**Hand-over note: reception robot**

The customer makes front-desk equipment and sells it by catalogue to hotels, clinics, offices and schools. They want a gold and white reception robot with a screen for a face. It greets visitors, talks, takes video calls, leads people to a door and returns to its dock. It carries nothing. Volume is 1,500 a year.

What they need:

- Under 1 m tall and under 20 kg. It turns on the spot within a 500 mm circle.
- It travels at 0.4 m/s or more in any direction, sideways too, without turning its body.
- The face turns 80° to either side within 1.5 s, and looks up 20° at a standing adult.
- It works indoors on hard floors, with 1:12 ramps and 6 mm door sills. It must not drive down stairs.
- It stands on a 10° slope without tipping. A child's push of 30 N at the top of the head must not turn it over, even with the wheels blocked.
- One stop button halts all drives, within 150 mm from full speed.
- The moving head presses on a trapped finger with 20 N at most.
- Four hours between charges at an average draw of 33 W.
- A service technician can change a wheel on site with hand tools.

What it must fit:

- Their dock is already in production. Its floor guides stand 410 mm apart. It gives 24 V on two contacts, 38 mm apart and 46 mm above the floor, with an infrared beacon between them.
- Their software runs on a 10.1 inch touch display, 229 x 149 mm outside.

The maker has an assembly hall, a small machine shop and an electronics bench. Its regular suppliers cast, extrude, print, mould, thermoform, turn, mill, cut and bend sheet, cut gears and populate circuit boards.

## Design

**What the brief asks of the machine**

I plan for 17.5 kg, or 172 N, with the centre of gravity 300 mm up. Both are estimates until the first robot is weighed. Three cases size it:

- Ramp: 172 N on 1:12 pulls back with 14 N.
- Push: 30 N at 848 mm.
- Head: about 2.0 kg, moved quickly but gently.

**1. Sidestepping on a base that fits the dock**

Two driven wheels with castors cannot sidestep. Four rigid omni wheels can, but one lifts at the foot of a ramp unless they are sprung. I use three 100 mm omni wheels, 120° apart and 143 mm from the centre, which always share the load.

- Rated torque is 0.9 N m, or 18 N at each rim. That gives 31 N forwards (2 x 18 x cos 30°) and 27 N sideways, against 14 N on the ramp.
- At 570°/s the rim runs at 0.5 m/s, which is the sideways speed. Forwards the same wheels could reach 0.57 m/s, but the controller holds them to 0.5.

The base is 395 mm across, so it passes the 410 mm guides.

**2. Catching a narrow base before it falls**

The edge between two wheels lies only 67 mm from the centre, taken at the inner row of rollers. A wheel therefore lifts at 2.2 m/s² (9.81 x 67/300), or under 13.5 N at the head. Drive is limited to 2.1 m/s², except on a sill, and braking is set to 1.8.

Between every two wheels a ball castor stands 8 mm off the floor, at radius 162. It lands at about 5° of lean and widens the support from 67 to 125 mm. On a 1:12 ramp the floor 90 mm ahead of the front wheels rises 7.5 mm, so the castor just clears.

**3. Wheels that come out from below**

Each wheel runs between a 6801 and a 608 bearing in two milled aluminium plates. The 37 mm gearmotor then carries torque only. The plates stand between two 3 mm steel discs, the chassis and the deck. Tenons locate them, and M4 screws from below tie the stack.

**4. A frame inside, so that the shells only cover**

Load-bearing shells would put every knock through painted seams. A central mast would stand where the battery and neck belong. Four bent steel posts, 392 mm long, carry a neck deck instead. Board plates and side brackets brace them.

The 30 N push makes 23 N m at the deck (30 x 0.767). Across the 120 mm spacing that is 96 N in each post.

**5. A head that turns inside its collar**

Hinged at collar height, 101 mm lower, the head would lean on its motor with 0.87 N m at 26° (19.6 N x 0.101 x sin 26°). I cross the pan and tilt axes at the centre of a 308 mm ball. The boards behind the axis help to balance the display, and the ball keeps 3.5 mm from the dish below it in every pose.

- **Pan need:** if all 2.6 kg of head and neck lay 150 mm out, reaching 90°/s in 0.2 s would take 0.46 N m.
- **Tilt need:** the head's own weight takes about 0.4 N m, an estimate.
- **Drive:** each axis has a 25 mm gearmotor and a 20:60 gear pair, and gives 1.0 N m rated and 2.4 peak. At peak the teeth carry 80 N (2.4/0.03) on 8 mm of acetal.
- **Neck:** two 6805 bearings sit 41 mm apart. The push loads the upper one, the worse of the two, with 272 N (30 x 371.5/41). The 25/20 mm aluminium shaft sees 11 MPa (9.9 N m over 906 mm³).
- **Stops:** hardened pins end the pan 5° past its range. Polyurethane sleeves in notches of the yoke end the tilt.

**6. Power, stopping and seeing**

A 14.8 V, 10 Ah pack holds 148 Wh, which is 4.5 h at 33 W. It lies low on the deck.

The latching button on the back of the head opens a relay that feeds all five motors. Each wheel motor must then brake into a current sink, which isn't in the model yet. From 0.5 m/s that takes 69 mm (0.5²/3.6) plus switching time, so I allow 95 mm.

Five rangers look out through the skirt. Three more, tilted 25° down outside the wheels, meet the floor about 230 mm beyond the middle of each wheel. Three drop sensors look through the tray.

**7. Leads that turn with the head**

A pan of 90° each way needs no slip ring. One 6 mm harness runs through the 20 mm neck bore, clipped at both ends, and twists between the clips. Base leads pass the deck in grommets or the tray's socket and are clipped clear of the wheels. Tray and back-shell leads have loops, so each cover can stand off while its plugs are drawn.

**How the pieces are made, at 1,500 a year**

- *Shells:* injection moulded, mostly with 2.5 to 3 mm walls. Thermoformed skins would need every boss and lip glued in. ABS serves for most, PC-ABS for the tray and its lid, and PC for the window and lights. They need draft, and seams of about 0.5 mm take up their tolerance.
- *Frame and brackets:* laser cut, and bent where needed, in galvanised steel or 5052 aluminium. Threads are tapped in 3 mm plate and clinched into 2 mm sheet, except that the tray's nuts are clinched into the chassis.
- *Drive plates:* milled from 6061 bar, with bored bearing seats.
- *Sensor wedges:* sawn from 6061 strip, then drilled and tapped.
- *Shafts, tilt stubs, stop bar, gear hub, neck housing and contacts:* turned.
- *Large gears:* moulded in acetal. *Pinions:* turned and hobbed in brass.
- *Boards:* FR4, populated by reflow.
- *Bought:* gearmotors, omni wheels, bearings, castors, battery, display, computer, camera, sensors and loudspeakers.

**Order of assembly**

1. Fit battery stops, grommets, posts, edge sensors and tray socket to the deck.
2. Turn the frame over. Set in three bench-built drives, lay on the chassis and bolt through.
3. Strap in the battery, fit the rangers, and clip the base's leads while the deck is open.
4. Lower the skirt. Plug in the tray and screw it on from below.
5. Add the board plates, then the pan unit on its neck deck.
6. Fit the sides, chest, back, and the collar with its shoulder cover.
7. Lay in the chin bowl, screw the bench-built head to the neck, then the bowl to the head.
8. Close the head with the helmet, then the ears, which hide its screws.

To change a wheel, take off tray and chassis, draw the plugs, and lift out the drive.

**Check against the brief**

None of the changes called for below is in the model that follows yet. All of them hold up its release.

- Height under 1 m: met, 848 mm at rest and about 875 mm with the face raised.
- Mass under 20 kg: met by estimate, 17.5 kg, to be weighed.
- 500 mm circle: met, 440 mm over the charging contacts.
- Dock and display: met. The base leaves 7.5 mm at each guide. The contacts are 38 mm apart and 46 mm up, with two infrared receivers between them, and the display's 229 mm fits the face's 240 mm inside.
- Speed 0.4 m/s: **missed** astern, straight or slanting, where it is held to 0.15 m/s; it does 0.5 m/s forwards and sideways. More rangers and edge sensors must look astern and into both rear quarters, which none covers yet; how many has to be worked out.
- Face 80° in 1.5 s: met by calculation, 90° of travel and about 1.1 s for 80°.
- Look up 20°: met, 26°.
- 1:12 ramp: met for drive force. Clearance is to be tested, since the front castor clears the foot of the ramp by less than 0.5 mm and the wheels' rollers are soft. If it touches, it rolls, but takes load off the two wheels that drive; should they slip, it must sit higher.
- 6 mm sill: to be tested. The rear wheel crosses on rollers of 9 mm radius. Lifting it takes 0.34 J, and the robot holds 0.35 J at 0.2 m/s, so the controller takes sills at that speed or more with the motors pulling, and never astern, where it is held to 0.15 m/s. The sum leaves out what the knock against the sill takes, which has to be worked out; if it is too much, the wheels need larger rollers.
- Stairs: to be tested. Astern there are only a sonar and one edge sensor, so it backs at 0.15 m/s at most.
- 10° slope: met by estimate for tipping, which starts at 12.5°, but **missed** for standing still. Without a friction brake it creeps down, and the wheel brakes called for below have to hold it.
- 30 N push, wheels blocked: **missed**. It goes over at about 20 N. Holding 30 N needs the edge of support 148 mm from the centre (30 x 848/172), even before the lean is counted, and it lies at 125 mm. The lean takes another 25 mm, so weight alone would mend it only at about 26 kg, over the limit. The support must be widened within the guides until it holds 30 N in every direction. With the face raised to 875 mm, an edge at 178 mm (30 x 875/172 + 25) does so only between the wheels; over a wheel the castors land later and the lean takes more, so their height over ramps and the room beside the wheels have to be worked out.
- Stop within 150 mm: **missed** on ramps, and to be tested on the level, where I expect 95 mm once the current sinks are in. Down a 1:12 ramp the slope takes 0.8 of the 1.8 m/s², and from 0.5 m/s the stop would take about 150 mm. The controller therefore holds the robot to 0.4 m/s down ramps, which takes 80 mm (0.4²/2.0) plus switching time, about 100 mm in all. But there is no friction brake, so on a 1:12 ramp it creeps on after stopping, and in time past the 150 mm. Each wheel drive needs a spring-applied brake, together holding 30 N on the 10° slope (172 x sin 10°) and closing only once the current sinks have slowed the wheels, since both at once would brake at 3.5 m/s² (1.8 + 30/17.5) and lift one. Room for them and their draw on the battery have to be worked out.
- Finger force 20 N: to be tested. Downwards the tilt motor is held to a third of its peak current, or 0.8 N m. With 0.4 N m from the head's weight, that is 1.2 N m acting 72 mm from the axis, or 17 N. Farther back under the jaw the lever is shorter, and at less than 60 mm the force would pass 20 N. So before release I measure the shortest lever a finger can reach on the first robot, and cut the lowering current until the force there stays under 20 N. The head's weight alone stays under it down to a lever of 20 mm (0.4 N m/20 N), which leaves room for the cut; the face may then sink more slowly. Panning, the peak of 2.4 N m gives 19 N at the collar's bore, 126.5 mm out, so I measure there too and cut that current if need be.
- Four hours: met with a new pack before the wheel brakes and the sensors astern are added, 4.5 h. Once the pack has lost a tenth of its capacity, only four hours are left. If the brakes and those sensors, at 0.4 W each (5 V x 80 mA), together draw more than 4 W on average (148/4 - 33), even a new pack falls short. Past that loss or that draw it needs a larger pack, whose room on the deck has to be found.
- Wheel change with hand tools: met. Two hex keys undo the six tray and twelve chassis screws, and a 10 mm spanner the wheel's nut.
- 1,500 a year: the processes chosen suit it, at about 30 a week; the hours of assembly are still to be timed.

Two more points stay open. The six tray screws bear on plastic and may loosen, so their holes need steel sleeves. Some chest, back and ear moulds shut off at under 1° and will need care; the moulder has to agree to those angles before the tools are cut.

design.py (build123d, millimetres) builds the pieces and their assembly, and ends with product, the parts list, where each made piece names the folder of its shop programs. Its other words: bodies: what moves as one, the first standing still; joins: how the copies of a body hold; joints: a tree, each at 0 in the pose drawn; couples: gears, screws, belts and cables; rolls: how it runs on the floor; cables: drawn only; order: each copy with the way it comes from, and how far; show: about six seconds of the product at work; along: threaded on before the wire is fixed; yearly: how many are made in a year; spec: the ratings, loads, sizes and flows of such a product; drives: what moves each axis. Part 1 of 4:

FILE: design.py
"""Gold and white reception robot on three omni wheels, with a head that pans and tilts.

The robot faces -x and its left side is -y. Body shells and frame plates are drawn about the floor
under the robot's centre, the pieces of the head about the centre of its ball.
"""

import math
from functools import cache

from build123d import *


# ---------------------------------------------------------------- walls, holes and sheet
WALL, THIN_WALL = 3, 2.5  # body shells, head shells
SEAM, DRAFT = 0.5, 1
LAP, LAP_T, LAP_PLAY = 5, 1.6, 0.3  # a lip that reaches behind the next shell at a seam
PILOTS = {2.9: 2.4, 3.5: 2.9}  # at the mouth, for thread-forming screws
CLEAR = {2.9: 3.4, 3: 3.4, 3.5: 4, 4: 4.5, 6: 6.6}
CLINCH = {3: 4.2, 4: 5.4}  # holes for self-clinching nuts and standoffs
PLATE, SHEET, BOARD = 3, 2, 1.6
UP = (Align.CENTER, Align.CENTER, Align.MIN)
DOWN = (Align.CENTER, Align.CENTER, Align.MAX)

# ---------------------------------------------------------------- tray and skirt
BASE_R, TRAY_FOOT_R, TRAY_CORNER = 197.5, 185, 10
FLOOR_Z, RIM_Z = 18, 58.5
BLOCK_X, BLOCK_W, BLOCK_Z = 217, 84, 30  # charging block: its face, width and underside
LID_SCREWS = [(205, -31), (205, 31)]
CONTACT_Y, CONTACT_Z, CONTACT_D, CONTACT_HEAD, CONTACT_STUD = 19, 46, 13, 2, 12
RECEIVER_Y, RECEIVER_D, RECEIVER_L = 6, 8, 10  # two eyes between the contacts follow the dock's beacon
TONGUE_R, TONGUE_T, TONGUE_H, TONGUE_GAP = 194.1, 1.8, 4, 27  # on the tray's rim, inside the skirt's foot; its gap at the block in degrees
LUG_T, LUG_L, LUG_REACH, CONTACT_NUT_H = 0.8, 9, 8, 3.2
TRAY_CUP_R, TRAY_CUP_AT = 150, (35, 85, 155, 205, 275, 325)
FENCES, FENCE_T, FENCE_TOP = [[(188, -12), (188, 12)], [(182, 26), (171.5, 55)]], 2, 57.5  # they keep the block's leads from axle and wheel
TRAY_BOSS_R, TRAY_BOSS_AT, TRAY_BOSS_Z = 172.5, (23, 40), 36  # they carry the clips of those leads
SKIRT = [(197.5, 59), (194.5, 78), (186.5, 97), (176, 113), (165, 130), (154, 154), (142, 190)]  # radius, height
WINDOW_LOW, WINDOW_HIGH, WINDOW_ARC = 68, 96, 179
WINDOW_TOP_R, BACKING = 186.3, 2.2  # the window's upright top edge, and the wall that it is bonded to
PORT_LOW, PORT_HIGH, PORT_ARC = 78, 91, 6.6  # where a sensor looks through the skirt
RIB_AT, RIB_LOW, RIB_T, RIB_PLAY = range(15, 360, 30), 70, 1.2, 0.3  # they centre the skirt on the deck and pass kicks into it
SKIRT_BOSS_R, SKIRT_BOSS_AT = 170, (40, 78, 166, 194, 282, 320)

# ---------------------------------------------------------------- torso
TORSO_MID = 300  # height at which the torso is deepest
# y, depth to the front, depth to the back, lowest, highest, fullness above, fullness below
TORSO = [
    (0, 177, 172, 118, 597, 4.4, 3.2),
    (40, 173, 168, 118, 596, 4.25, 3.2),
    (78, 160, 157, 119, 593, 3.9, 3.1),
    (106, 146, 143, 121, 588, 3.45, 3.0),
    (128, 136, 134, 125, 582, 3.05, 3.0),
    (144, 131, 130, 130, 576, 2.85, 2.9),
    (155, 127, 127, 136, 570, 2.75, 2.8),
    (161.5, 122, 122, 141, 564, 2.7, 2.8),
]
SADDLE_APEX, SADDLE_Z, SADDLE_X, SADDLE_Y = 250, 600, 232, 164  # the shoulder seam lies on an oval cone
PANEL_Y, PANEL_FACE = 162, 174
PANEL_EDGE = [(0, 1), (3.4, 2.6), (6.2, 5.2), (8.4, 8.6), (10, 12.6), (11.1, 17), (11.7, 21.5), (12, 26)]  # rise, inset
PANEL_BOSSES = [(x, z) for z in (250, 440) for x in (-76, 76)]
PANEL_LIP_INSET, PANEL_LIP_LOW = 4.4, 165  # the lip on which chest, back and shoulder cover are located
DISH_DEPTH, DISH_EDGE, FIELD_TOP = 1.2, 9, 430  # the scoop round the pod, and the hollow field below it
SCOOP_SIDE, SCOOP_UP, SCOOP_DOWN = 12, 23, 22
POD_X, POD_Z, POD_LEAN = -22, 439, 5
POD_HALF, POD_UP, POD_DOWN, POD_RISE = 74, 73, 147, 26
CRESCENT_R, CRESCENT_TOP = 84, 118  # the seam's arc, and how far its lowest point lies under the pod's centre
DOME_BOSSES, CRESCENT_BOSSES = [(0, 59), (-52, -42), (52, -42)], [(-14, -128), (14, -128)]
SOUND_SLOT_W, SOUND_SLOT_ARC = 4, 124
PACK_W, PACK_LOW, PACK_HIGH, PACK_CORNER, PACK_EDGE, PACK_DRAFT = 250, 184, 490, 58, 15, 9
PACK_ROOT, PACK_AXIS = 110, -330  # where its sides begin, and the upright axis of its crown
PACK_CROWN = [(172, 160), (186, 370), (182, 520)]  # x, z on the centre line
PORT_W, PORT_H, PORT_Z, PORT_X = 120, 54, 384, 179  # the recess in the back pack, and its floor
SWITCH_Y, JACK_Y, SONAR_Y, SONAR_D, SONAR_L = -22, 28, 5, 16, 18
PACK_SCREWS, PACK_SEAT = [(y, z) for z in (262, 440) for y in (-70, 70)], 165
SHELL_SCREW_Y, BACK_SCREW_Z, CHEST_SCREW_Z = 134, (245, 345), (275, 420)

# ---------------------------------------------------------------- collar and slot shield
COLLAR_R, COLLAR_BORE_R, COLLAR_Z, COLLAR_LIP = 143, 126.5, 593, 8
WAIST_R, WAIST_Z, WAIST_BORE_R = 137.5, 582.5, 121
COLLAR_BOSS_R, COLLAR_BOSS_AT = 130.5, (0, 45, 135, 180, 225, 315)
HEAD_GAP, SHIELD_BORE = 3.5, 52
SPACER_R, SPACER_AT, SPACER_L = 107, (60, 120, 240, 300), 90

# ---------------------------------------------------------------- head shells
HEAD_Z, HEAD_R, HEAD_NOD = 694, 154, 4  # the head rests nodding by this angle
SIDE_Y, SIDE_DRAFT = 124, 0.6
FACE_X, FACE_EDGE = -128, 5
BROW_R, BROW_AXIS, BROW_TAPER, BROW_EDGE = 159, -20, 3.5, 8  # the brow is a cone about a line under the centre
CHIN_Z, CHIN_SLOPE, JAW_R, JAW_X, THROAT_R = -86, 6.5, 20, -42, 103
CROWN_X, CROWN_R = -57, 258  # the gold crown reaches forward to this arc
NAPE = 45  # the helmet is drawn off this far above the back, and meets the chin bowl square to that
SCREEN_W, SCREEN_H, SCREEN_Z = 218, 137, 8  # window for a 10.1 inch 16:10 panel, 229 x 149 outside
EYE_Z, EYES = 98, [(-70, 8), (-34, 4), (0, 10), (34, 4), (70, 8)]  # y, diameter
MOUTH_W, MOUTH_H, MOUTH_Z = 60, 3, -72  # a slot that vents the head
FACE_PAD_T, FACE_PADS = 1, [(s * y, z) for y, z in ((70, SCREEN_Z - 64), (70, SCREEN_Z + 64), (54, EYE_Z)) for s in (-1, 1)]  # as squeezed
FACE_BOSSES = [(-90, 90), (90, 90), (-75, -73), (75, -73)]  # y, z
BROW_RIBS = (-76, -40, 0, 40, 76)  # y; their ends carry the helmet's front edge
NAPE_LAP_ARC = 96
EAR_Y, EAR_R, RING_R, CAP_R, EAR_RISE, EAR_HOLE_R = 124.3, 92.5, 53, 43, 12.7, 59
EAR_SEAT, EAR_BOARD_Z, EAR_BOARD_R = 9.5, 0.4, 52.8
HOOK_AT, HOOK_ARC, HOOK_T, HOOK_BARB, HOOK_PLAY = (45, 135, 225, 315), 15, 1.6, 0.8, 0.1
DETENT_D, DETENT_RISE = 5, 0.3  # bumps on the light board's edge, each side of two hooks
HELMET_SCREWS, BOWL_SCREWS = [(54, 48), (24, 68)], [(-20, -72), (20, -72)]  # x, z
BUTTON_AT, LAMP_AT = 39, 55  # degrees above the back of the head
BUTTON_D, LAMP_D, MIC_D = 22, 12, 6
BUTTON_NUT, LAMP_NUT = 25, 15  # across flats
MICS = [(35, 45), (35, -45), (62, 100), (62, -100)]  # elevation, bearing from the back

# ---------------------------------------------------------------- wheel drives, radial sizes from the robot's centre
WHEEL_AT, WHEEL_R, WHEEL_U, HUB_W = (0, 120, 240), 50, 143, 44
ROLLERS, ROLLER_D, ROLLER_L, ROW_PITCH = 6, 18, 27, 19
CHASSIS_Z, CHASSIS_R, DECK_Z, DECK_R = 26, 178, 78, 179
MOTOR_PLATE_T, BEARING_PLATE_T, UPRIGHT_W, UPRIGHT_SCREW_Y = 12, 8, 50, 20.5
TENON_W, TENON_H = 12, 2.5
MOTOR_U, BEARING_U = 93, WHEEL_U + HUB_W / 2
SEAT_D, SEAT_L, SEAT_LIP_D = 21.98, 7, 18  # N7 seat of a 608 bearing
INNER_SEAT_D, INNER_SEAT_L = 20.98, 5  # N7 seat of a 6801 bearing; the gearhead's 12 mm boss stands free behind it
GEARHEAD_OFFSET = 7  # 37 mm gearmotor: shaft off centre, M3 holes on a 31 circle
GEARHEAD_SCREWS = [(15.5 * math.cos(math.radians(a)), GEARHEAD_OFFSET + 15.5 * math.sin(math.radians(a))) for a in (0, 60, 120, 180)]
AXLE_U, AXLE_SHOULDER_D, AXLE_COLLAR_D, AXLE_SEAT_D = MOTOR_U + MOTOR_PLATE_T - INNER_SEAT_L, 14.5, 16, 9.97
AXLE_FLAT, AXLE_BORE_L, AXLE_SET_Z = 4.2, 15, 10
AXLE_BORE_D = 6.02  # for the gearhead's 6 mm D shaft
AXLE_COLLAR_L = WHEEL_U - HUB_W / 2 - AXLE_U
AXLE_SEAT_END, AXLE_JOURNAL_END, AXLE_L = AXLE_COLLAR_L + HUB_W - 0.4, AXLE_COLLAR_L + HUB_W + 6.6, 84
RANGER_R, RANGER_AT, DROP_R, DROP_AT, SENSOR_PITCH = 168, (95, 152, 180, 208, 265), 158, (70, 190, 310), 26
# a ranger outboard of each wheel looks down at the floor ahead of it, for the edge of a step
WEDGE_U, WEDGE_W, WEDGE_L, WEDGE_H, WEDGE_SLOPE, WEDGE_SCREW_Y = 170, 12, 66, 7, 25, 29
# a ball castor between every two wheels catches the robot when it has leant 5 degrees; it clears a 1:12 ramp and a 6 mm sill
CASTOR_R, CASTOR_AT, CASTOR_D, CASTOR_H, CASTOR_BALL, CASTOR_STUD = 162, (60, 180, 300), 20, 18, 12, 12

# ---------------------------------------------------------------- ways and holds of the leads in the base
DECK_GROMMET_D, CABLE_HOLES = 25, [(-82, 0), (-132, 0), (64, -111), (64, 111)]
LEAD_D, LEAD_CLIP_D, LOOM_CLIP_D = 2.5, 3, 10
EDGE_CLIPS, EDGE_SIDES = [(164, 55, 122), (118, 88, 143)], (-1, 1, -1)  # u, y and heading beside a wheel, and the side of each wheel that they are on
SIDE_CLIPS = [(0, 106, -140), (-66, 44, -100)]  # x, y and heading round the battery's right end; the left is mirrored
POST_CLIP_Z = 205
TRAY_SOCKET_R, TRAY_SOCKET_AT, SOCKET_BODY, SOCKET_LOW, SOCKET_HIGH, PLUG_LOW = 166, 50, (12, 16), -14, 8, -25

# ---------------------------------------------------------------- frame
DECK_TOP, NECK_DECK_Z = DECK_Z + PLATE, 473
NECK_DECK_TOP = NECK_DECK_Z + SHEET
POST_X, POST_Y, POST_W, POST_LEG, POST_TAB = 102, 60, 42, 16, 22
POST_NUTS = [(-14, -8), (-14, 8)]  # in each end tab
BRACKET_EAR_Z, BRACE_SCREW_Z = (240, 450), (290, 400)
BRACKET_X, BRACKET_Y, BRACKET_LOW, BRACKET_HIGH = POST_X + SHEET + 0.1, 153, 226, 464
BATTERY, BATTERY_PLAY, PAD_T = (76, 148, 42), 0.5, 2
BATTERY_STOP_D, BATTERY_STOP_H = 12, 8
BATTERY_STOPS = [(x, s * (BATTERY[1] / 2 + BATTERY_PLAY + BATTERY_STOP_D / 2)) for x in (-20, 20) for s in (-1, 1)]
STRAP_W, STRAP_SCREWS = 40, [(x, y) for x in (-53, 53) for y in (-11, 11)]
SPEAKER_Z, SPEAKER_PITCH, TOUCH_Z = 490, 76, 240
MAIN_BOARD, MAIN_BOARD_Z = (110, 120), 345
POD_BOARD, POD_BOARD_AT = (64, 84), (-20, 414)
HEAD_BOARD, HEAD_BOARD_Y, COMPUTER, COMPUTER_Y = (90, 70), 51, (92, 66), -51
BOARD_INSET, STANDOFF_L = 4.5, 8

# ---------------------------------------------------------------- pan and tilt
MODULE, GEAR_TEETH, PINION_TEETH, GEAR_W, BACKLASH = 1, 60, 20, 8, 0.1
CENTRES = MODULE * (GEAR_TEETH + PINION_TEETH) / 2
PINION_HUB_D, PINION_HUB_L, PINION_SET, PINION_REACH = 14, 7, 3.5, 21.5  # the hub ends this far from the face of its motor
PINION_W, PINION_BORE = 9, 4.02  # for a 4 mm D shaft
SENSOR_PINION_W, SENSOR_PINION_BORE = 6, 6.37  # for a 1/4 inch shaft
SMALL_MOTOR_PITCH = 17  # 25 mm gearmotor: two M3 holes
POT_BUSH_D, POT_BUSH_L, POT_SHAFT_D, POT_SHAFT_L, POT_LUG_R = 9.52, 7.9, 6.35, 20.6, 7.9  # 22 mm potentiometer with a 3/8-32 bush
HOUSING_SEAT_D, HOUSING_SLIDE_D = 36.98, 37.02  # for two 6805 bearings: the lower is tight in the housing, the upper on the shaft
HOUSING_D, HOUSING_L, HOUSING_BORE, HOUSING_SEAT, HOUSING_PCD, HOUSING_TAP = 54, 46, 33, 5, 46, 9
STOP_AT, STOP_DEPTH = (72, 288), 8  # the neck's pin meets these 5 degrees past its range
PIN_D, PIN_L, PIN_HOLE_D, PIN_DRILL_D = 5, 16, 4.98, 4.8
NECK_Z, NECK_BORE, NECK_JOURNAL_D, NECK_SLIDE_D, NECK_BODY_D, NECK_FLANGE_D, NECK_PILOT_D = 448, 20, 25, 24.97, 32, 44, 23.95
NECK_SHOULDER_D, NECK_FLANGE_T, NECK_PILOT_L, NECK_PCD, NECK_FLAT = 28.6, 7, 2.5, 36, 12
YOKE_PIN_D, YOKE_PIN_L, YOKE_PIN_HOLE_D = 3, 10, 2.98  # clocks the yoke on the neck's flange
PAN_GEAR_Z, PAN_GEAR_PLAY = 461, 0.3
GEAR_HUB_D, GEAR_HUB_L, GEAR_HUB_BORE, GEAR_SCREW_R, GEAR_HUB_SET_AT = 46, 8, 25.01, 19.5, (90, 210)
CLIP_D, CLIP_W = 23.9, 1.3  # groove for a DIN 471 circlip on 25
YOKE_Z, YOKE_Y, YOKE_W, YOKE_TOP, TILT_SEAT_D = -98, 90, 56, 42, 15.99
NECK_SHOULDER, NECK_TOP = NECK_DECK_TOP + HOUSING_L - NECK_Z, HEAD_Z + YOKE_Z - NECK_Z  # from the shaft's foot
NECK_CLIP, NECK_FLAT_L, NECK_PIN = PAN_GEAR_Z - GEAR_HUB_L - NECK_Z - CLIP_W, PAN_GEAR_Z - NECK_Z, NECK_SHOULDER + 5
PAN_RANGE, TILT_RANGE, TILT_STOPS = (-90, 90), (-1, 30), (-1, 32)  # from the resting nod
BUFFER_R, BUFFER_D, BUFFER_L, BUFFER_LEAN = 37, 12, 8, 18  # leaning forward, the stop bar leaves the yoke's screws free
CARRIER_X, CHEEK_Y, CHEEK_R, CHEEK_BACK, ARM_H = -116.5, 114.7, 84, 62, 110
STOP_BAR_D, STOP_BAR_L, STOP_BAR_TAP = 10, 2 * (CHEEK_Y - SHEET), 10
STUB_FLANGE_D, STUB_FLANGE_T, STUB_D, STUB_SCREW_R, STUB_FLAT = 34, 2.5, 11.95, 13, 2
STUB_STEPS = [(STUB_D, 21.5), (10.4, CHEEK_Y - YOKE_Y - 1.2), (7.98, 30), (6, 38)]  # diameter, reach from the flange
TILT_GEAR_L, TILT_POT_PITCH = 19.7, 30
EAR_STANDOFF_R, EAR_STANDOFF_AT, GROMMET_D = 30, (30, 150, 270), 12
FACE_ROOM = CARRIER_X - FACE_X - THIN_WALL - FACE_PAD_T  # the thickness of display and camera
HARNESS_D, CLIP_REACH, P_CLIP_W, CLIP_T = 6, 8, 9.5, 2.4  # the neck harness; a P-clip's reach from its screw to the side of its cable, and its doubled strap
DECK_CLIP_AT, SHELF_CLIP_AT = (-94.5, CLIP_REACH + HARNESS_D / 2), (50, 0)
SHELF_X, SHELF_H, SHELF_SCREWS = 66, 84, [(48, -18), (48, 18)]
SHELF_TAB_W, SHELF_TAB_L, SHELF_TAB_Z = 32, 25, 48

# ---------------------------------------------------------------- the middle of each socket on its board
POWER_SOCKETS = {"battery": (-28, -52), "dock": (32, -52), "motors": (2, -52), "link": (31, -33), "switch": (-30, 16), "jack": (36, 16), "sonar": (39, -5)}
RANGE_CHANNELS = [f"{kind} {k + 1}" for kind, places in (("edge", WHEEL_AT), ("ranger", RANGER_AT)) for k in range(len(places))]
MOTION_SOCKETS = {
    "right wheel": (-33, -53), "rear wheel": (-7, -53), "left wheel": (19, -53), "pan motor": (39, -53), "motors": (-48, -20), "link": (-50, 10),
    **{name: (50, 11.5 * k - 36.5) for k, name in enumerate(RANGE_CHANNELS)}, **{f"drop {k + 1}": (8 + 10 * k, 43) for k in range(3)},
    "right pod": (-33, 54), "right speaker": (-22, 54), "neck": (0, 54), "left speaker": (20, 54), "left pod": (30, 54), "pan sensor": (41, 54),
}
HEAD_SOCKETS = {"neck": (-21.5, 29), "tilt sensor": (-1.5, 30), "button": (8.5, 30), "lamp": (17.5, 30), "left ear": (25, 30), "right ear": (32.5, 30), "tilt motor": (36, 7), "computer": (-39, 4)}
POD_SOCKETS, EAR_SOCKET = {"motion": (0, 12), "touch": (0, -14)}, (0, 47)  # on the backs of these boards


# ================================================================ small helpers
def tan(angle):
    return math.tan(math.radians(angle))


def polar(r, angle):
    return r * math.cos(math.radians(angle)), r * math.sin(math.radians(angle))


def ring(r, angles):
    return [polar(r, a) for a in angles]


def corners(size, centre=(0, 0)):
    """The four fixing holes of a board."""
    return [(centre[0] + i * (size[0] / 2 - BOARD_INSET), centre[1] + j * (size[1] / 2 - BOARD_INSET)) for i in (-1, 1) for j in (-1, 1)]


def across(y):
    """The plane at y that looks along -y: its x is x and its y is z."""
    return Plane.XZ.offset(-y)


def frustum(plane, d, length, draft=DRAFT):
    """A cone that starts d across on the plane and widens along its normal."""
    return Solid.make_cone(d / 2, d / 2 + length * tan(draft), length, plane)


def boss(plane, screw, length):
    """A screw boss, from its tip on the plane to its root."""
    return frustum(plane, 2.2 * screw, length, 0.6)


def pilot(plane, screw, depth):
    return frustum(plane, PILOTS[screw], depth, -0.6)


def reach(room, plane):
    """How far it is from the plane's origin to the wall of a room."""
    hits = room.find_intersection_points(Axis(plane.origin, plane.z_dir))
    return min(d for point, _ in hits if (d := (point - plane.origin).dot(plane.z_dir)) > 0.5)


def oval(y, front, back, low, high, upper, lower, mid=TORSO_MID, lean=tan(DRAFT)):
    """A full oval in the plane at y, as a front and a back curve. Fullness 2 is an ellipse; lean is the draft at x = 0."""
    halves = []
    for depth in (-front, back):
        points = []
        for k in range(17):
            s, c = math.sin(k * math.pi / 16), math.cos(k * math.pi / 16)
            n, height = (upper, high - mid) if c > 0 else (lower, mid - low)
            full = (abs(s) ** n + abs(c) ** n) ** (1 / n)
            points.append(Vector(depth * s / full, y, mid + (height - lean * abs(depth) * s / full) * c / full))
        ways = [Vector(way * depth, 0, -lean * abs(depth)) * (math.pi / 16) for way in (1, -1)]
        halves.append(Edge.make_spline(points, ways, parameters=list(range(17)), scale=False))
    return Wire(halves)


def plan_oval(z, half, down, up, upper, lower, lean=0):
    """The same oval, lying flat at the height z."""
    return oval(z, half, half, -up, down, lower, upper, 0, lean).rotate(Axis.X, 90)


# ================================================================ the skin
@cache
def tray_body(inset=0):
    """The tray with its charging block as a solid; with an inset, the room inside it."""
    top, slope = RIM_Z + bool(inset), (BASE_R - TRAY_FOOT_R) / (RIM_Z - FLOOR_Z)
    foot = TRAY_FOOT_R - inset * math.hypot(1, slope)
    with BuildPart() as tray:
        with BuildSketch(Plane.XZ) as section:
            Polygon((0, FLOOR_Z + inset), (foot + inset * slope, FLOOR_Z + inset), (foot + (top - FLOOR_Z) * slope, top), (0, top), align=None)
            fillet(section.vertices().group_by(Axis.Y)[0].sort_by(Axis.X)[-1], TRAY_CORNER - inset)
        revolve(axis=Axis.Z)
        with BuildSketch(Plane.XY.offset(top)):
            with Locations((BLOCK_X - 30, 0)):
                RectangleRounded(60 - 2 * inset, BLOCK_W - 2 * inset, 6 - inset)
        extrude(amount=BLOCK_Z + inset - top, taper=DRAFT)
    return tray.part


def skirt_section(inset, low, high):
    """Half a section through all that lies within the skirt's skin, between two heights."""
    curve = Edge.make_spline([Vector(*p) for p in [(198.2, 50), *SKIRT, (139, 200)]])
    points = [curve.position_at(k / 16) + curve.tangent_at(k / 16).rotate(Axis.Z, 90) * inset for k in range(17)]
    with BuildSketch(mode=Mode.PRIVATE) as section:
        with BuildLine():
            Spline(points)
            Polyline(points[0], (0, points[0].Y), (0, points[-1].Y), points[-1])
        make_face()
        with Locations((0, (low + high) / 2)):
            Rectangle(500, high - low, mode=Mode.INTERSECT)
    return section.sketch


@cache
def skirt_body(inset=0, past=0):
    with BuildPart() as body:
        with BuildSketch(Plane.XZ):
            add(skirt_section(inset, SKIRT[0][1] - past, SKIRT[-1][1] + past))
        revolve(axis=Axis.Z)
    return body.part


@cache
def torso_body(inset=0):
    """The torso from one side panel to the other; with an inset, the room inside it."""
    rows = []
    for k, (y, front, back, low, high, upper, lower) in enumerate(TORSO):
        a, b = TORSO[abs(k - 1)], TORSO[min(k + 1, len(TORSO) - 1)]
        step = [inset * math.hypot(1, (b[i] - a[i]) / (b[0] - a[0] or 1)) for i in range(1, 5)]
        past = 0.5 if inset and b is TORSO[k] else 0
        rows.append((y + past, front - step[0], back - step[1], low + step[2], high - step[3], upper, lower))
    return Solid.make_loft([oval(-r[0], *r[1:]) for r in rows[:0:-1]] + [oval(*r) for r in rows])


def saddle_oval(z, grow=0):
    share = (z - SADDLE_APEX) / (SADDLE_Z - SADDLE_APEX)
    return plan_oval(z, SADDLE_X * share + grow, SADDLE_Y * share + grow, SADDLE_Y * share + grow, 3.3, 3.3, tan(DRAFT))


def saddle(grow=0):
    """All that lies above the seam between shoulder cover and torso."""
    return Solid.make_loft([saddle_oval(z, grow) for z in (460, 620)], True)


@cache
def panel_body(inset=0):
    """The left side panel's cushion; with an inset, the room behind it."""
    _, front, back, low, high, upper, lower = TORSO[-1]
    sections = []
    for k, (rise, shrink) in enumerate(PANEL_EDGE):
        a, b = PANEL_EDGE[max(k - 1, 0)], PANEL_EDGE[min(k + 1, len(PANEL_EDGE) - 1)]
        slope = math.atan2(b[1] - a[1], b[0] - a[0]) if b is not PANEL_EDGE[k] else math.pi / 2
        rise, shrink = rise - inset * math.sin(slope), shrink + inset * math.cos(slope)
        sections.append(oval(-PANEL_Y - rise, front - shrink, back - shrink, low + shrink, high - shrink, upper, lower, lean=0))
    return Solid.make_loft(sections)


def pod_plane(side):
    """The pod's seat on the left (-1) or right (1) panel: z points outward, y up along the leaning pod."""
    return Plane((POD_X, side * PANEL_FACE, POD_Z), x_dir=(-side, 0, -side * tan(POD_LEAN)), z_dir=(0, side, 0))


@cache
def pod_body(inset=0):
    """The egg-shaped pod, rising along z from its seat; with an inset, the room inside it."""
    sections = []
    for angle in (8, 20, 31, 41, 50, 58, 66, 73, 80, 87):
        share, rise = polar(1, angle)
        rise = (rise - math.sin(math.radians(8))) / (1 - math.sin(math.radians(8)))
        half, down, up = ((size - inset * 1.2) * share / math.cos(math.radians(8)) for size in (POD_HALF, POD_DOWN, POD_UP))
        sections.append(plan_oval(rise * (POD_RISE - inset * 0.8) - inset * 0.2, half, down, up, 2.1, 2.15))
    return Solid.make_loft(sections)


def dome_reach(grow, draft):
    """All of the pod that lies above the crescent's seam."""
    with BuildPart() as region:
        add(frustum(Plane((0, CRESCENT_R - CRESCENT_TOP, -1)), 2 * (CRESCENT_R + grow), 30, draft))
        with Locations((0, 20, 0)):
            Box(200, 160, 80)
    return region.part


@cache
def pack_body(inset=0):
    """The back pack as a solid that starts inside the torso; with an inset, the room inside it."""
    with BuildPart() as crown:
        with BuildSketch(Plane((PACK_AXIS, 0, 0), x_dir=(*polar(1, -20), 0), z_dir=(*polar(1, -110), 0))):
            with BuildLine():
                points = [(x - PACK_AXIS - inset, z) for x, z in PACK_CROWN]
                ThreePointArc(points)
                Polyline(points[0], (100, points[0][1]), (100, points[-1][1]), points[-1])
            make_face()
        revolve(axis=Axis((PACK_AXIS, 0, 0), (0, 0, 1)), revolution_arc=40)
    with BuildPart() as pack:
        with BuildSketch(Plane.YZ.offset(PACK_ROOT)):
            with Locations((0, (PACK_LOW + PACK_HIGH) / 2)):
                RectangleRounded(PACK_W - 2 * inset, PACK_HIGH - PACK_LOW - 2 * inset, PACK_CORNER - inset)
        extrude(amount=90, taper=PACK_DRAFT)
        add(crown.part, mode=Mode.INTERSECT)
        fillet(pack.faces().sort_by(Axis.X)[-1].edges(), PACK_EDGE - inset)
        with BuildSketch(Plane.YZ.offset(PORT_X - inset)):
            with Locations((0, PORT_Z)):
                RectangleRounded(PORT_W + 1.4 * inset, PORT_H + 1.4 * inset, 12 + 0.7 * inset)
        extrude(amount=15, taper=-20, mode=Mode.SUBTRACT)
    return pack.part


def head_ball(inset, way):
    """Half the head's ball with its flat sides, which have draft along the way that it is drawn."""
    y = SIDE_Y - inset
    top, foot = y - 170 * tan(SIDE_DRAFT), -bool(inset)
    with BuildPart() as slab:
        with BuildSketch(Plane.YZ):
            Polygon((-y + foot * tan(SIDE_DRAFT), foot), (y - foot * tan(SIDE_DRAFT), foot), (top, 170), (-top, 170), align=None)
        extrude(amount=170, both=True)
    with BuildPart() as ball:
        Sphere(HEAD_R - inset, rotation=(90, 0, -90))
        add(slab.part, mode=Mode.INTERSECT)
    return ball.part.rotate(Axis.Y, 90 - way)


def crown_arc(grow=0):
    """All that lies behind the seam between the white brow and the gold crown."""
    return frustum(Plane((CROWN_X + CROWN_R + 2.4, 0, 0)), 2 * (CROWN_R + grow), 170)


def chin_plane(lift=0):
    """The underside of the face shell."""
    normal = Vector(tan(CHIN_SLOPE), 0, 1).normalized()
    return Plane(normal * normal.dot(Vector(FACE_X, 0, CHIN_Z)), x_dir=(1, 0, -tan(CHIN_SLOPE)), z_dir=normal).offset(lift)


def jaw_plane(shift=0):
    """The seam under each ear between the face shell and the chin bowl."""
    return Plane((JAW_X + shift, 0, -95), x_dir=(0, 1, 0), z_dir=(1, 0, -tan(8)))


def face_body(inset=0):
    """The white front of the head as a solid; with an inset, the room inside it."""
    front, back, y = FACE_X + inset, -15 + inset, SIDE_Y - inset
    with BuildPart() as face:
        with BuildSketch():
            Polygon(*[(x, side * (y + x * tan(SIDE_DRAFT))) for x, side in ((front, -1), (back, -1), (back, 1), (front, 1))], align=None)
        extrude(amount=170, both=True)
        split(bisect_by=chin_plane(inset))
        brow = Plane((FACE_X - 1, 0, BROW_AXIS), x_dir=(0, 0, -1), z_dir=(1, 0, 0))
        with BuildPart(mode=Mode.PRIVATE) as above:
            Box(400, 400, 200, align=UP)
            add(frustum(brow, 2 * (BROW_R - inset), 140, BROW_TAPER), mode=Mode.SUBTRACT)
        add(above.part, mode=Mode.SUBTRACT)
        fillet([e for e in face.edges() if e.bounding_box().size.X > 100 and e.center().Z < 0], JAW_R - inset)
        fillet([e for e in face.edges() if e.bounding_box().size.X > 100 and e.center().Z > 0], BROW_EDGE - inset)
        fillet(face.faces().sort_by(Axis.X)[0].edges(), FACE_EDGE - inset)
    return face.part


def on_ball(elevation, bearing=0):
    """A plane that touches the helmet, with z outward."""
    flat, z = polar(1, elevation)
    way = Vector(*polar(flat, bearing), z)
    return Plane(way * HEAD_R, z_dir=way)


# ================================================================ moulded shells of the base
def tray_fence(start, end):
    """It grows thinner toward its top. A socket spanner passes beside it to the contacts' nuts."""
    with BuildPart() as fence:
        with BuildSketch(Plane.XY.offset(FLOOR_Z + 1)):
            SlotCenterPoint((Vector(start) + Vector(end)) / 2, end, FENCE_T)
        extrude(amount=FENCE_TOP - FLOOR_Z - 1, taper=0.5)
    return fence.part


@cache
def tray_moulding():
    cups = [Plane((*p, CHASSIS_Z), z_dir=(0, 0, -1)) for p in ring(TRAY_CUP_R, TRAY_CUP_AT)]
    lid_cups = [Plane((*p, RIM_Z - 9), z_dir=(0, 0, -1)) for p in LID_SCREWS]
    bosses = [Plane((*p, TRAY_BOSS_Z), z_dir=(0, 0, -1)) for p in ring(TRAY_BOSS_R, TRAY_BOSS_AT)]
    with BuildPart() as tray:
        add(tray_body())
        add(tray_body(WALL).cut(*[tray_fence(*ends) for ends in FENCES], *[boss(b, 2.9, TRAY_BOSS_Z - FLOOR_Z) for b in bosses]), mode=Mode.SUBTRACT)
        add([pilot(b, 2.9, TRAY_BOSS_Z - FLOOR_Z - WALL) for b in bosses], mode=Mode.SUBTRACT)
        with BuildSketch(Plane.XZ.rotated((0, 0, TONGUE_GAP / 2))):
            inner, top = TONGUE_R - TONGUE_T, RIM_Z + TONGUE_H
            Polygon((inner - 0.2, RIM_Z - 9), (TONGUE_R + 1, RIM_Z - 1), (TONGUE_R + 1, RIM_Z), (TONGUE_R, RIM_Z), (TONGUE_R - 0.6, top), (inner, top), align=None)
        revolve(axis=Axis.Z, revolution_arc=360 - TONGUE_GAP)
        # ribs under the chassis
        with BuildSketch(Plane.XY.offset(FLOOR_Z + WALL)):
            Circle(71)
            Circle(69.4, mode=Mode.SUBTRACT)
            with Locations([Rot(0, 0, a) * Pos(70 + (TRAY_CUP_R - 75) / 2, 0) for a in TRAY_CUP_AT]):
                Rectangle(TRAY_CUP_R - 75, 1.6)
        extrude(amount=2.5)
        # screw cups
        add([frustum(c, 16, CHASSIS_Z - FLOOR_Z - 1, 2) for c in cups] + [frustum(c, 11.5, RIM_Z - 10 - BLOCK_Z) for c in lid_cups])
        add([frustum(c.offset(WALL), 10, 10, 2) for c in cups] + [frustum(c.offset(2), 7, 25) for c in lid_cups], mode=Mode.SUBTRACT)
        with BuildSketch(Plane.XY.offset(FLOOR_Z - 1)):
            with Locations([Rot(0, 0, a) * Pos(WHEEL_U, 0) for a in WHEEL_AT]):
                RectangleRounded(HUB_W, 88, 4)
            with Locations(ring(DROP_R, DROP_AT)):
                Circle(7)
            with Locations(ring(CASTOR_R, CASTOR_AT)):
                Circle(CASTOR_D / 2 + 1)
            with Locations(ring(TRAY_CUP_R, TRAY_CUP_AT)):
                Circle(CLEAR[4] / 2)
            with Locations(LID_SCREWS):
                Circle(CLEAR[2.9] / 2)
        extrude(amount=RIM_Z - FLOOR_Z, mode=Mode.SUBTRACT)
    return tray.part


def contact_plane(y):
    """Where a charging contact or a dock receiver lies on the block's drafted face."""
    return Plane((BLOCK_X - (RIM_Z - CONTACT_Z) * tan(DRAFT), y, CONTACT_Z), z_dir=(1, 0, -tan(DRAFT)))


BLOCK_HOLES = [(s * y, d) for y, d in ((CONTACT_Y, CLEAR[4]), (RECEIVER_Y, RECEIVER_D)) for s in (-1, 1)]


def make_base_tray():
    with BuildPart() as tray:
        add(tray_moulding())
        for y, d in BLOCK_HOLES:
            with Locations(contact_plane(y)):
                Cylinder(d / 2, 8, mode=Mode.SUBTRACT)
    return tray.part


def make_block_lid():
    bosses = [Plane((*p, RIM_Z - 9)) for p in LID_SCREWS]
    with BuildPart() as lid:
        with BuildSketch(Plane.XY.offset(RIM_Z)):
            with Locations((BLOCK_X - 30, 0)):
                RectangleRounded(60, BLOCK_W, 6)
            Circle(BASE_R + SEAM, mode=Mode.SUBTRACT)
        extrude(amount=THIN_WALL)
        add([boss(b, 2.9, 10) for b in bosses])
        add([pilot(b, 2.9, 9.5) for b in bosses], mode=Mode.SUBTRACT)
    return lid.part


def window_plane(grow=0):
    """The upright plane through one end of the sensor window."""
    return Plane.XZ.rotated((0, 0, 180 - WINDOW_ARC / 2 - grow))


def under_window(inset, top_r, low):
    """Half a section through all that lies less deep than inset under the skin, above low and outside a drafted upright wall."""
    with BuildSketch(mode=Mode.PRIVATE) as section:
        Polygon((top_r + (WINDOW_HIGH - low) * tan(DRAFT), low), (BASE_R + 5, low), (BASE_R + 5, WINDOW_HIGH + 10), (top_r - 10 * tan(DRAFT), WINDOW_HIGH + 10), align=None)
        add(skirt_section(inset, low - 1, WINDOW_HIGH + 11), mode=Mode.SUBTRACT)
    return section.sketch


def port_plane(bearing):
    """The upright plane through one side of a sensor's port."""
    return Plane.XZ.rotated((0, 0, bearing - PORT_ARC / 2))


def skirt_rib(bearing):
    """It grows thicker toward its root, and its foot has a lead-in for the deck's edge."""
    tip = DECK_R + RIB_PLAY + (DECK_TOP - RIB_LOW) * tan(0.5)
    with BuildPart() as rib:
        with BuildSketch(Plane.XY.offset(RIB_LOW)):
            with Locations((tip, 0)):
                Rectangle(BASE_R - DECK_R, RIB_T, align=(Align.MIN, Align.CENTER))
        extrude(amount=WINDOW_HIGH + 10 - RIB_LOW, taper=-0.5)
        chamfer(rib.edges().filter_by(Axis.Y).group_by(Axis.Z)[0].sort_by(Axis.X)[0], 4)
    return rib.part.rotate(Axis.Z, bearing)


def make_skirt():
    """The window lies in a rebate, whose floor is open only in front of the sensors."""
    bosses = [Plane((*p, DECK_TOP)) for p in ring(SKIRT_BOSS_R, SKIRT_BOSS_AT)]
    room, floor = skirt_body(WALL, 2), THIN_WALL + 0.1
    backing = revolve(window_plane(1) * under_window(floor + BACKING, WINDOW_TOP_R - WALL, WINDOW_LOW - WALL), Axis.Z, WINDOW_ARC + 2)
    with BuildPart() as skirt:
        add(skirt_body())
        add(room.cut(backing, *[boss(b, 3.5, 60) for b in bosses], *[skirt_rib(a) for a in RIB_AT]), mode=Mode.SUBTRACT)
        add([pilot(b, 3.5, reach(room, b) - 3) for b in bosses], mode=Mode.SUBTRACT)
        with BuildSketch(window_plane(0.1)):
            add(under_window(floor, WINDOW_TOP_R - 0.1, WINDOW_LOW - 0.1))
        revolve(axis=Axis.Z, revolution_arc=WINDOW_ARC + 0.2, mode=Mode.SUBTRACT)
        for bearing in RANGER_AT + WHEEL_AT:
            with BuildSketch(port_plane(bearing)):
                with Locations((BASE_R, (PORT_LOW + PORT_HIGH) / 2)):
                    Rectangle(2 * (BASE_R - DECK_R), PORT_HIGH - PORT_LOW)
            revolve(axis=Axis.Z, revolution_arc=PORT_ARC, mode=Mode.SUBTRACT)
    return skirt.part


def make_sensor_window():
    """A band of infrared-passing PC."""
    with BuildPart() as window:
        with BuildSketch(window_plane()):
            add(skirt_section(0, WINDOW_LOW, WINDOW_HIGH))
            add(under_window(THIN_WALL, WINDOW_TOP_R, WINDOW_LOW - 1), mode=Mode.INTERSECT)
        revolve(axis=Axis.Z, revolution_arc=WINDOW_ARC)
    return window.part


# ================================================================ moulded shells of the torso
def torso_half(way, outside, room):
    """The chest (-1) or the back (1): the skin between the skirt, the side panels and the shoulder cover."""
    with BuildPart() as half:
        add(outside)
        with Locations((way * (150 + SEAM / 2), 0, 350)):
            Box(300, 400, 600, mode=Mode.INTERSECT)
        add(room, mode=Mode.SUBTRACT)
        add(saddle(SEAM), mode=Mode.SUBTRACT)
        add(skirt_body(-SEAM, 5), mode=Mode.SUBTRACT)
    return half.part


def make_chest_shell():
    bosses = [Plane((-BRACKET_X, s * SHELL_SCREW_Y, z), z_dir=(-1, 0, 0)) for s in (-1, 1) for z in CHEST_SCREW_Z]
    room = torso_body(WALL)
    with BuildPart() as chest:
        add(torso_half(-1, torso_body(), room.cut(*[boss(b, 3.5, 50) for b in bosses])))
        add([pilot(b, 3.5, reach(room, b)) for b in bosses], mode=Mode.SUBTRACT)
    return chest.part


def make_back_shell():
    wells = [Plane((BRACKET_X, s * SHELL_SCREW_Y, z), z_dir=(1, 0, 0)) for s in (-1, 1) for z in BACK_SCREW_Z]
    seats = [Plane((PACK_SEAT, y, z), z_dir=(-1, 0, 0)) for y, z in PACK_SCREWS]  # for the back pack
    outside = torso_body().fuse(*[frustum(s, 14, 25, 3) for s in seats])
    room = torso_body(WALL).fuse(*[frustum(s.offset(WALL), 9, 25, 3) for s in seats])
    with BuildPart() as back:
        add(torso_half(1, outside, room.cut(*[frustum(w, 13.4, 50, 0.6) for w in wells])))
        add([frustum(w.offset(WALL), 8.4, 40, 0.6) for w in wells], mode=Mode.SUBTRACT)
        with Locations(wells):
            Cylinder(CLEAR[4] / 2, 10, mode=Mode.SUBTRACT)
        with Locations(seats):
            Cylinder(CLEAR[2.9] / 2, 10, mode=Mode.SUBTRACT)
        # opening behind the switch and the jack
        add(frustum(Plane((150, 0, PORT_Z), z_dir=(1, 0, 0)), 84, 40, 2), mode=Mode.SUBTRACT)
    return back.part


def make_back_pack():
    bosses = [Plane((PACK_SEAT, y, z), z_dir=(1, 0, 0)) for y, z in PACK_SCREWS]
    room = pack_body(WALL)
    with BuildPart() as pack:
        add(pack_body())
        add(room.cut(*[boss(b, 2.9, 30) for b in bosses]), mode=Mode.SUBTRACT)
        add(torso_body().translate((SEAM, 0, 0)), mode=Mode.SUBTRACT)
        add([pilot(b, 2.9, reach(room, b)) for b in bosses], mode=Mode.SUBTRACT)
        with BuildSketch(Plane.YZ.offset(PORT_X)):
            with Locations((SWITCH_Y, PORT_Z)):
                Rectangle(19.2, 12.9)  # panel cut-out of a 21 x 15 rocker switch
            with Locations((JACK_Y, PORT_Z)):
                Circle(4.1)  # for the M8 neck of the charging jack
            with Locations((SONAR_Y, PORT_Z)):
                Circle(SONAR_D / 2 + 0.1)
        extrude(amount=-WALL - 1, mode=Mode.SUBTRACT)
    return pack.part


def panel_oval(y, inset):
    _, front, back, low, high, upper, lower = TORSO[-1]
    return oval(-y, front - inset, back - inset, low + inset, high - inset, upper, lower, lean=0)


def panel_lip():
    """It stands inside the opening of the torso, and ends above the skirt."""
    tip, root = PANEL_Y - SEAM - LAP, PANEL_Y + WALL + 1
    with BuildPart() as lip:
        outside = [(tip, 0.3), (PANEL_Y - 0.3, 0), (PANEL_Y + 0.3, -1.5), (root, 0)]
        add(Solid.make_loft([panel_oval(y, PANEL_LIP_INSET + more) for y, more in outside], True))
        add(Solid.make_loft([panel_oval(tip - 1, PANEL_LIP_INSET + LAP_T), panel_oval(root + 1, PANEL_LIP_INSET + LAP_T + 0.3)]), mode=Mode.SUBTRACT)
        split(bisect_by=Plane((0, -tip, PANEL_LIP_LOW), z_dir=(0, -tan(3), 1)))
    return lip.part


def panel_dishes():
    """What is scooped out of the panel's face; the pod's seat is left standing."""
    def egg(z, side, down, up):
        return plan_oval(z, POD_HALF + side, POD_DOWN + down, POD_UP + up, 2.1, 2.15)

    inset = PANEL_EDGE[-1][1] + 3
    with BuildPart() as dishes:
        add(Solid.make_loft([panel_oval(PANEL_FACE + 0.1, inset), panel_oval(PANEL_FACE - DISH_DEPTH, inset + DISH_EDGE)]))
        split(bisect_by=Plane((0, -PANEL_FACE, FIELD_TOP), z_dir=(0, TORSO[-1][3] - FIELD_TOP, -DISH_DEPTH)))
    scoop = Solid.make_loft([egg(-DISH_DEPTH, 2, 2, 8), egg(0.1, SCOOP_SIDE, SCOOP_DOWN, SCOOP_UP)])
    seat = Solid.make_loft([egg(-2 * DISH_DEPTH, -0.2, -0.2, -0.2), egg(1, -0.8, -0.8, -0.8)])
    return [piece.cut(pod_plane(-1) * seat) for piece in (dishes.part, pod_plane(-1) * scoop)]


@cache
def make_left_side_panel():
    bosses = [Plane((x, -BRACKET_Y, z), z_dir=(0, -1, 0)) for x, z in PANEL_BOSSES]
    room = panel_body(WALL)
    with BuildPart() as panel:
        add(panel_body())
        for dish in panel_dishes():
            add(dish, mode=Mode.SUBTRACT)
        add(room, mode=Mode.SUBTRACT)
        add(panel_lip())
        add([boss(b, 3.5, PANEL_FACE - BRACKET_Y - 1.5) for b in bosses])
        add([pilot(b, 3.5, PANEL_FACE - BRACKET_Y - WALL) for b in bosses], mode=Mode.SUBTRACT)
        with BuildSketch(pod_plane(-1)):
            SlotArc(Edge.make_circle(POD_HALF + 1 + SOUND_SLOT_W / 2, Plane.XY, 90 - SOUND_SLOT_ARC / 2, 90 + SOUND_SLOT_ARC / 2), SOUND_SLOT_W)
            with Locations((0, -22)):
                RectangleRounded(84, 124, 28)  # lets the light into the dome
            with Locations(DOME_BOSSES + CRESCENT_BOSSES):
                Circle(CLEAR[2.9] / 2)
        extrude(amount=PANEL_FACE - PANEL_Y, both=True, mode=Mode.SUBTRACT)
    return panel.part


def make_right_side_panel():
    with BuildPart() as panel:
        add(mirror(make_left_side_panel(), Plane.XZ, mode=Mode.PRIVATE))
    return panel.part


def pod_shell(spots):
    bosses = [Plane((*p, 0)) for p in spots]
    room = pod_body(THIN_WALL)
    with BuildPart() as shell:
        add(pod_body())
        add(room.cut(*[boss(b, 2.9, 30) for b in bosses]), mode=Mode.SUBTRACT)
        add([pilot(b, 2.9, reach(room, b) - 0.5) for b in bosses], mode=Mode.SUBTRACT)
    return shell.part


def make_pod_dome():
    with BuildPart() as dome:
        add(pod_shell(DOME_BOSSES))
        add(dome_reach(0, -DRAFT), mode=Mode.INTERSECT)
    return dome.part


def make_pod_crescent():
    with BuildPart() as crescent:
        add(pod_shell(CRESCENT_BOSSES))
        add(dome_reach(0.2, DRAFT), mode=Mode.SUBTRACT)
    return crescent.part


def shoulder_body(inset=0):
    """The top of the torso, drawn up into the round waist under the collar."""
    top = WAIST_Z - inset
    with BuildPart() as shoulder:
        add(torso_body(inset))
        with Locations((0, 0, 560)):
            Cylinder(128, 60, align=UP, mode=Mode.SUBTRACT)
        with BuildSketch(Plane.XZ):
            with BuildLine():
                flare = TangentArc((WAIST_R - inset, top), (WAIST_R + 9 - inset, 552 - inset), tangent=(tan(4), -1))
                Polyline(flare @ 0, (0, top), (0, 540), (WAIST_R + 9 - inset, 540), flare @ 1)
            make_face()
        revolve(axis=Axis.Z)
    return shoulder.part


def shoulder_lip():
    """It hangs inside the top edges of chest and back."""
    apex, room = Vector(0, 0, SADDLE_APEX), torso_body(WALL)
    ways = [(edge @ ((k + 0.5) / 28) - apex).normalized() for edge in saddle_oval(SADDLE_Z).edges() for k in range(28)]
    seam = [apex + way * reach(room, Plane(apex, z_dir=way)) for way in ways]
    inward = [Vector(b.Y - a.Y, a.X - b.X).normalized() for a, b in zip(seam[-1:] + seam, seam[1:] + seam[:1])]

    def loop(inset, root):
        """One edge of the lip: at its tip, or at its root within the wall."""
        points = [p + n * inset - Vector(0, 0, LAP) for p, n in zip(seam, inward)]
        if root:
            points = [p + Vector(0, 0, reach(torso_body(WALL - 1), Plane(p))) for p in points]
        return Edge.make_spline(points, periodic=True, parameters=list(range(len(seam) + 1)))

    edges = [loop(SEAM, True), loop(SEAM + 0.3, False), loop(SEAM + LAP_T, False), loop(SEAM + LAP_T + 0.4, True)]
    return Solid(Shell([Face.make_surface_from_curves(a, b) for a, b in zip(edges, edges[1:] + edges[:1])])).fix()


def make_shoulder_cover():
    with BuildPart() as cover:
        add(shoulder_body())
        add(saddle(), mode=Mode.INTERSECT)
        add(shoulder_body(WALL), mode=Mode.SUBTRACT)
        # a rib that holds the slot shield up against the collar
        add(frustum(Plane((0, 0, COLLAR_Z - 2 * THIN_WALL), z_dir=(0, 0, -1)), 2 * WAIST_BORE_R + 8, 7))
        add(frustum(Plane((0, 0, WAIST_Z)), 2 * WAIST_BORE_R + 4, 7), mode=Mode.SUBTRACT)
        with BuildSketch(Plane.XY.offset(WAIST_Z)):
            Circle(WAIST_BORE_R)
            with Locations(ring(COLLAR_BOSS_R, COLLAR_BOSS_AT)):
                Circle(CLEAR[2.9] / 2)
        extrude(amount=-WALL - 1, mode=Mode.SUBTRACT)
        add(shoulder_lip())
    return cover.part

def make_collar():
    bosses = [Plane((*p, WAIST_Z)) for p in ring(COLLAR_BOSS_R, COLLAR_BOSS_AT)]
    foot, under, lean = COLLAR_Z - COLLAR_LIP, COLLAR_Z - THIN_WALL, COLLAR_LIP * tan(3)
    with BuildPart() as collar:
        with BuildSketch(Plane.XZ) as section:
            Polygon((COLLAR_BORE_R, under), (COLLAR_R - THIN_WALL - lean, under), (COLLAR_R - THIN_WALL, foot), (COLLAR_R, foot), (COLLAR_R - lean, COLLAR_Z), (COLLAR_BORE_R, COLLAR_Z), align=None)
            fillet(section.vertices().group_by(Axis.Y)[-1].sort_by(Axis.X)[-1], 3.5)
            fillet([v for v in section.vertices() if abs(v.Y - under) < 0.01 and v.X > COLLAR_BORE_R + 1], 1)
        revolve(axis=Axis.Z)
        add([boss(b, 2.9, under - WAIST_Z + 1) for b in bosses])
        add([pilot(b, 2.9, under - WAIST_Z + 0.5) for b in bosses], mode=Mode.SUBTRACT)
    return collar.part


def make_slot_shield():
    """The black dish under the head's ball: it hides the neck's slot and carries collar and shoulder cover."""
    inner, top = HEAD_R + HEAD_GAP, COLLAR_Z - THIN_WALL
    cups = [Plane((*p, NECK_DECK_TOP + SPACER_L)) for p in ring(SPACER_R, SPACER_AT)]
    with BuildPart() as shield:
        with BuildSketch(Plane.XZ):
            with Locations((0, HEAD_Z)):
                Circle(inner + THIN_WALL)
            with Locations((0, top - THIN_WALL / 2)):
                Rectangle(2 * (COLLAR_R - 5), THIN_WALL)
            with Locations((SHIELD_BORE / 2, top)):
                Rectangle(200, 100, align=(Align.MIN, Align.MAX), mode=Mode.INTERSECT)
        revolve(axis=Axis.Z)
        add([frustum(c, 14, 23) for c in cups])
        with Locations((0, 0, HEAD_Z)):
            Sphere(inner, mode=Mode.SUBTRACT)
        add([frustum(c.offset(THIN_WALL), 9, 22) for c in cups], mode=Mode.SUBTRACT)
        with Locations(cups):
            Cylinder(CLEAR[4] / 2, 8, mode=Mode.SUBTRACT)
        with Locations([(*p, top) for p in ring(COLLAR_BOSS_R, COLLAR_BOSS_AT)]):
            Cylinder(3.6, 8, mode=Mode.SUBTRACT)
    return shield.part


# ================================================================ moulded shells of the head
def brow_rib(y):
    """A rib inside the brow, and its end, which reaches under the helmet."""
    seam = CROWN_X + CROWN_R - math.sqrt(CROWN_R**2 - y**2)
    top = math.sqrt((HEAD_R - THIN_WALL) ** 2 - seam**2 - (abs(y) + LAP_T / 2) ** 2) - LAP_PLAY
    with BuildPart() as rib:
        with BuildSketch(Plane.YZ.offset(seam)):
            with Locations((y, top - LAP)):
                Rectangle(LAP_T, 3 * LAP, align=(Align.CENTER, Align.MIN))
        extrude(amount=FACE_X - seam, taper=-SIDE_DRAFT)
    with BuildPart() as end:
        with BuildSketch(Plane.YZ.offset(seam - 2)):
            with Locations((y, top)):
                Rectangle(LAP_T - 0.1, LAP - 0.2, align=(Align.CENTER, Align.MAX))
        extrude(amount=LAP + 2, taper=DRAFT)
    return rib.part, end.part


def make_face_shell():
    bosses = [Plane((CARRIER_X, y, z), z_dir=(-1, 0, 0)) for y, z in FACE_BOSSES]
    depth = CARRIER_X - FACE_X - THIN_WALL
    with BuildPart() as jaw:
        with Locations(jaw_plane()):
            Box(300, 130, 100, align=UP)
    ribs, ends = zip(*[brow_rib(y) for y in BROW_RIBS])
    with BuildPart() as face:
        add(face_body())
        add(face_body(THIN_WALL).cut(*ribs), mode=Mode.SUBTRACT)
        add([crown_arc(SEAM), jaw.part], mode=Mode.SUBTRACT)
        add(ends)
        with BuildSketch(Plane.XZ):
            Circle(EAR_HOLE_R)
        extrude(amount=150, both=True, mode=Mode.SUBTRACT)
        with Locations(chin_plane()):
            Cylinder(THROAT_R, 8, mode=Mode.SUBTRACT)
        add([boss(b, 2.9, depth + 1) for b in bosses])
        add([pilot(b, 2.9, depth + 0.5) for b in bosses], mode=Mode.SUBTRACT)
        with BuildSketch(Plane.YZ.offset(FACE_X)):
            with Locations((0, SCREEN_Z)):
                RectangleRounded(SCREEN_W, SCREEN_H, 2)
            for y, d in EYES:
                with Locations((y, EYE_Z)):
                    Circle(d / 2)
            with Locations((0, MOUTH_Z)):
                SlotOverall(MOUTH_W, MOUTH_H)
        extrude(amount=THIN_WALL + 0.5, mode=Mode.SUBTRACT)
    return face.part


@cache
def helmet_moulding():
    with BuildPart() as crown:
        add(crown_arc())
        Box(200, 300, 400, align=(Align.MIN, Align.CENTER, Align.CENTER))
    with BuildPart() as helmet:
        add(head_ball(0, NAPE))
        add(head_ball(THIN_WALL, NAPE), mode=Mode.SUBTRACT)
        add(crown.part, mode=Mode.INTERSECT)
        # a tongue of half the wall, inside the chin bowl's edge
        draw, inner = on_ball(NAPE).z_dir, HEAD_R - THIN_WALL
        start = Vector(draw.Z, 0, -draw.X).rotate(Axis((0, 0, 0), draw), -NAPE_LAP_ARC / 2)
        with BuildSketch(Plane((0, 0, 0), x_dir=start, z_dir=start.cross(draw))):
            Polygon((inner, 0), (inner + 0.1, 1 - LAP), (inner + THIN_WALL / 2 - LAP_PLAY, 1 - LAP), (inner + THIN_WALL / 2 - 0.1, 0), align=None)
        revolve(axis=Axis((0, 0, 0), draw), revolution_arc=NAPE_LAP_ARC)
        with BuildSketch(Plane.XZ):
            Circle(EAR_HOLE_R)
        extrude(amount=150, both=True, mode=Mode.SUBTRACT)
    return helmet.part


def helmet_holes():
    """Place and diameter of the holes for button, lamp and microphones."""
    return [(on_ball(BUTTON_AT), BUTTON_D), (on_ball(LAMP_AT), LAMP_D), *[(on_ball(*m), MIC_D) for m in MICS]]


def make_helmet():
    with BuildPart() as helmet:
        add(helmet_moulding())
        for plane, d in helmet_holes():
            with Locations(plane):
                Cylinder(d / 2, 12, mode=Mode.SUBTRACT)
        with BuildSketch(Plane.XZ):
            with Locations(HELMET_SCREWS):
                Circle(CLEAR[3] / 2)
        extrude(amount=150, both=True, mode=Mode.SUBTRACT)
    return helmet.part


@cache
def bowl_moulding():
    with BuildPart() as under_face:
        with Locations(chin_plane(-SEAM)):
            Box(400, 400, 200, align=UP)
        split(bisect_by=jaw_plane(SEAM), keep=Keep.BOTTOM)
    rebate = head_ball(THIN_WALL / 2 - 0.1, -90).split(on_ball(NAPE).offset(-HEAD_R - LAP))  # for the helmet's tongue
    with BuildPart() as bowl:
        add(head_ball(0, -90))
        add(head_ball(THIN_WALL, -90), mode=Mode.SUBTRACT)
        split(bisect_by=on_ball(NAPE).offset(-HEAD_R - SEAM), keep=Keep.BOTTOM)
        add([under_face.part, rebate], mode=Mode.SUBTRACT)
        with BuildSketch(Plane.XZ):
            Circle(EAR_HOLE_R)
        extrude(amount=150, both=True, mode=Mode.SUBTRACT)
        # the slot in which the neck swings
        with BuildSketch(Plane.XY.offset(-HEAD_R - 1)):
            SlotCenterPoint((28, 0), (68, 0), NECK_FLANGE_D + 6)
        extrude(amount=40, taper=-2, mode=Mode.SUBTRACT)
    return bowl.part


def make_chin_bowl():
    with BuildPart() as bowl:
        add(bowl_moulding())
        with BuildSketch(Plane.XZ):
            with Locations(BOWL_SCREWS):
                Circle(CLEAR[3] / 2)
        extrude(amount=150, both=True, mode=Mode.SUBTRACT)
    return bowl.part


def make_ear_surround():
    """A shallow gold cone; four square-backed hooks snap over the edge of the ear's light board, and an eighth of a turn brings them to its notches."""
    with BuildPart() as ear:
        with BuildSketch(Plane.XZ):
            with BuildLine():
                RadiusArc((EAR_R, 1), (RING_R, EAR_RISE), -260)
                Polyline((RING_R, EAR_RISE), (RING_R, EAR_SEAT), (RING_R + 4.5, EAR_SEAT))
                RadiusArc((RING_R + 4.5, EAR_SEAT), (EAR_R - 4.5, 0), 258)
                Polyline((EAR_R - 4.5, 0), (EAR_R, 0), (EAR_R, 1))
            make_face()
        revolve(axis=Axis.Z)
        catch, tip = EAR_BOARD_Z - HOOK_PLAY, EAR_BOARD_R - HOOK_BARB
        for angle in HOOK_AT:
            with BuildSketch(Plane.XZ.rotated((0, 0, angle - HOOK_ARC / 2))):
                barb = [(RING_R - 0.1, catch), (tip, catch), (tip + 0.05, catch - 1), (RING_R + 0.2, catch - 4)]
                Polygon((RING_R, EAR_SEAT), *barb, (RING_R + HOOK_T - 0.2, catch - 4), (RING_R + HOOK_T + 0.1, EAR_SEAT), align=None)
            revolve(axis=Axis.Z, revolution_arc=HOOK_ARC)
    return ear.part
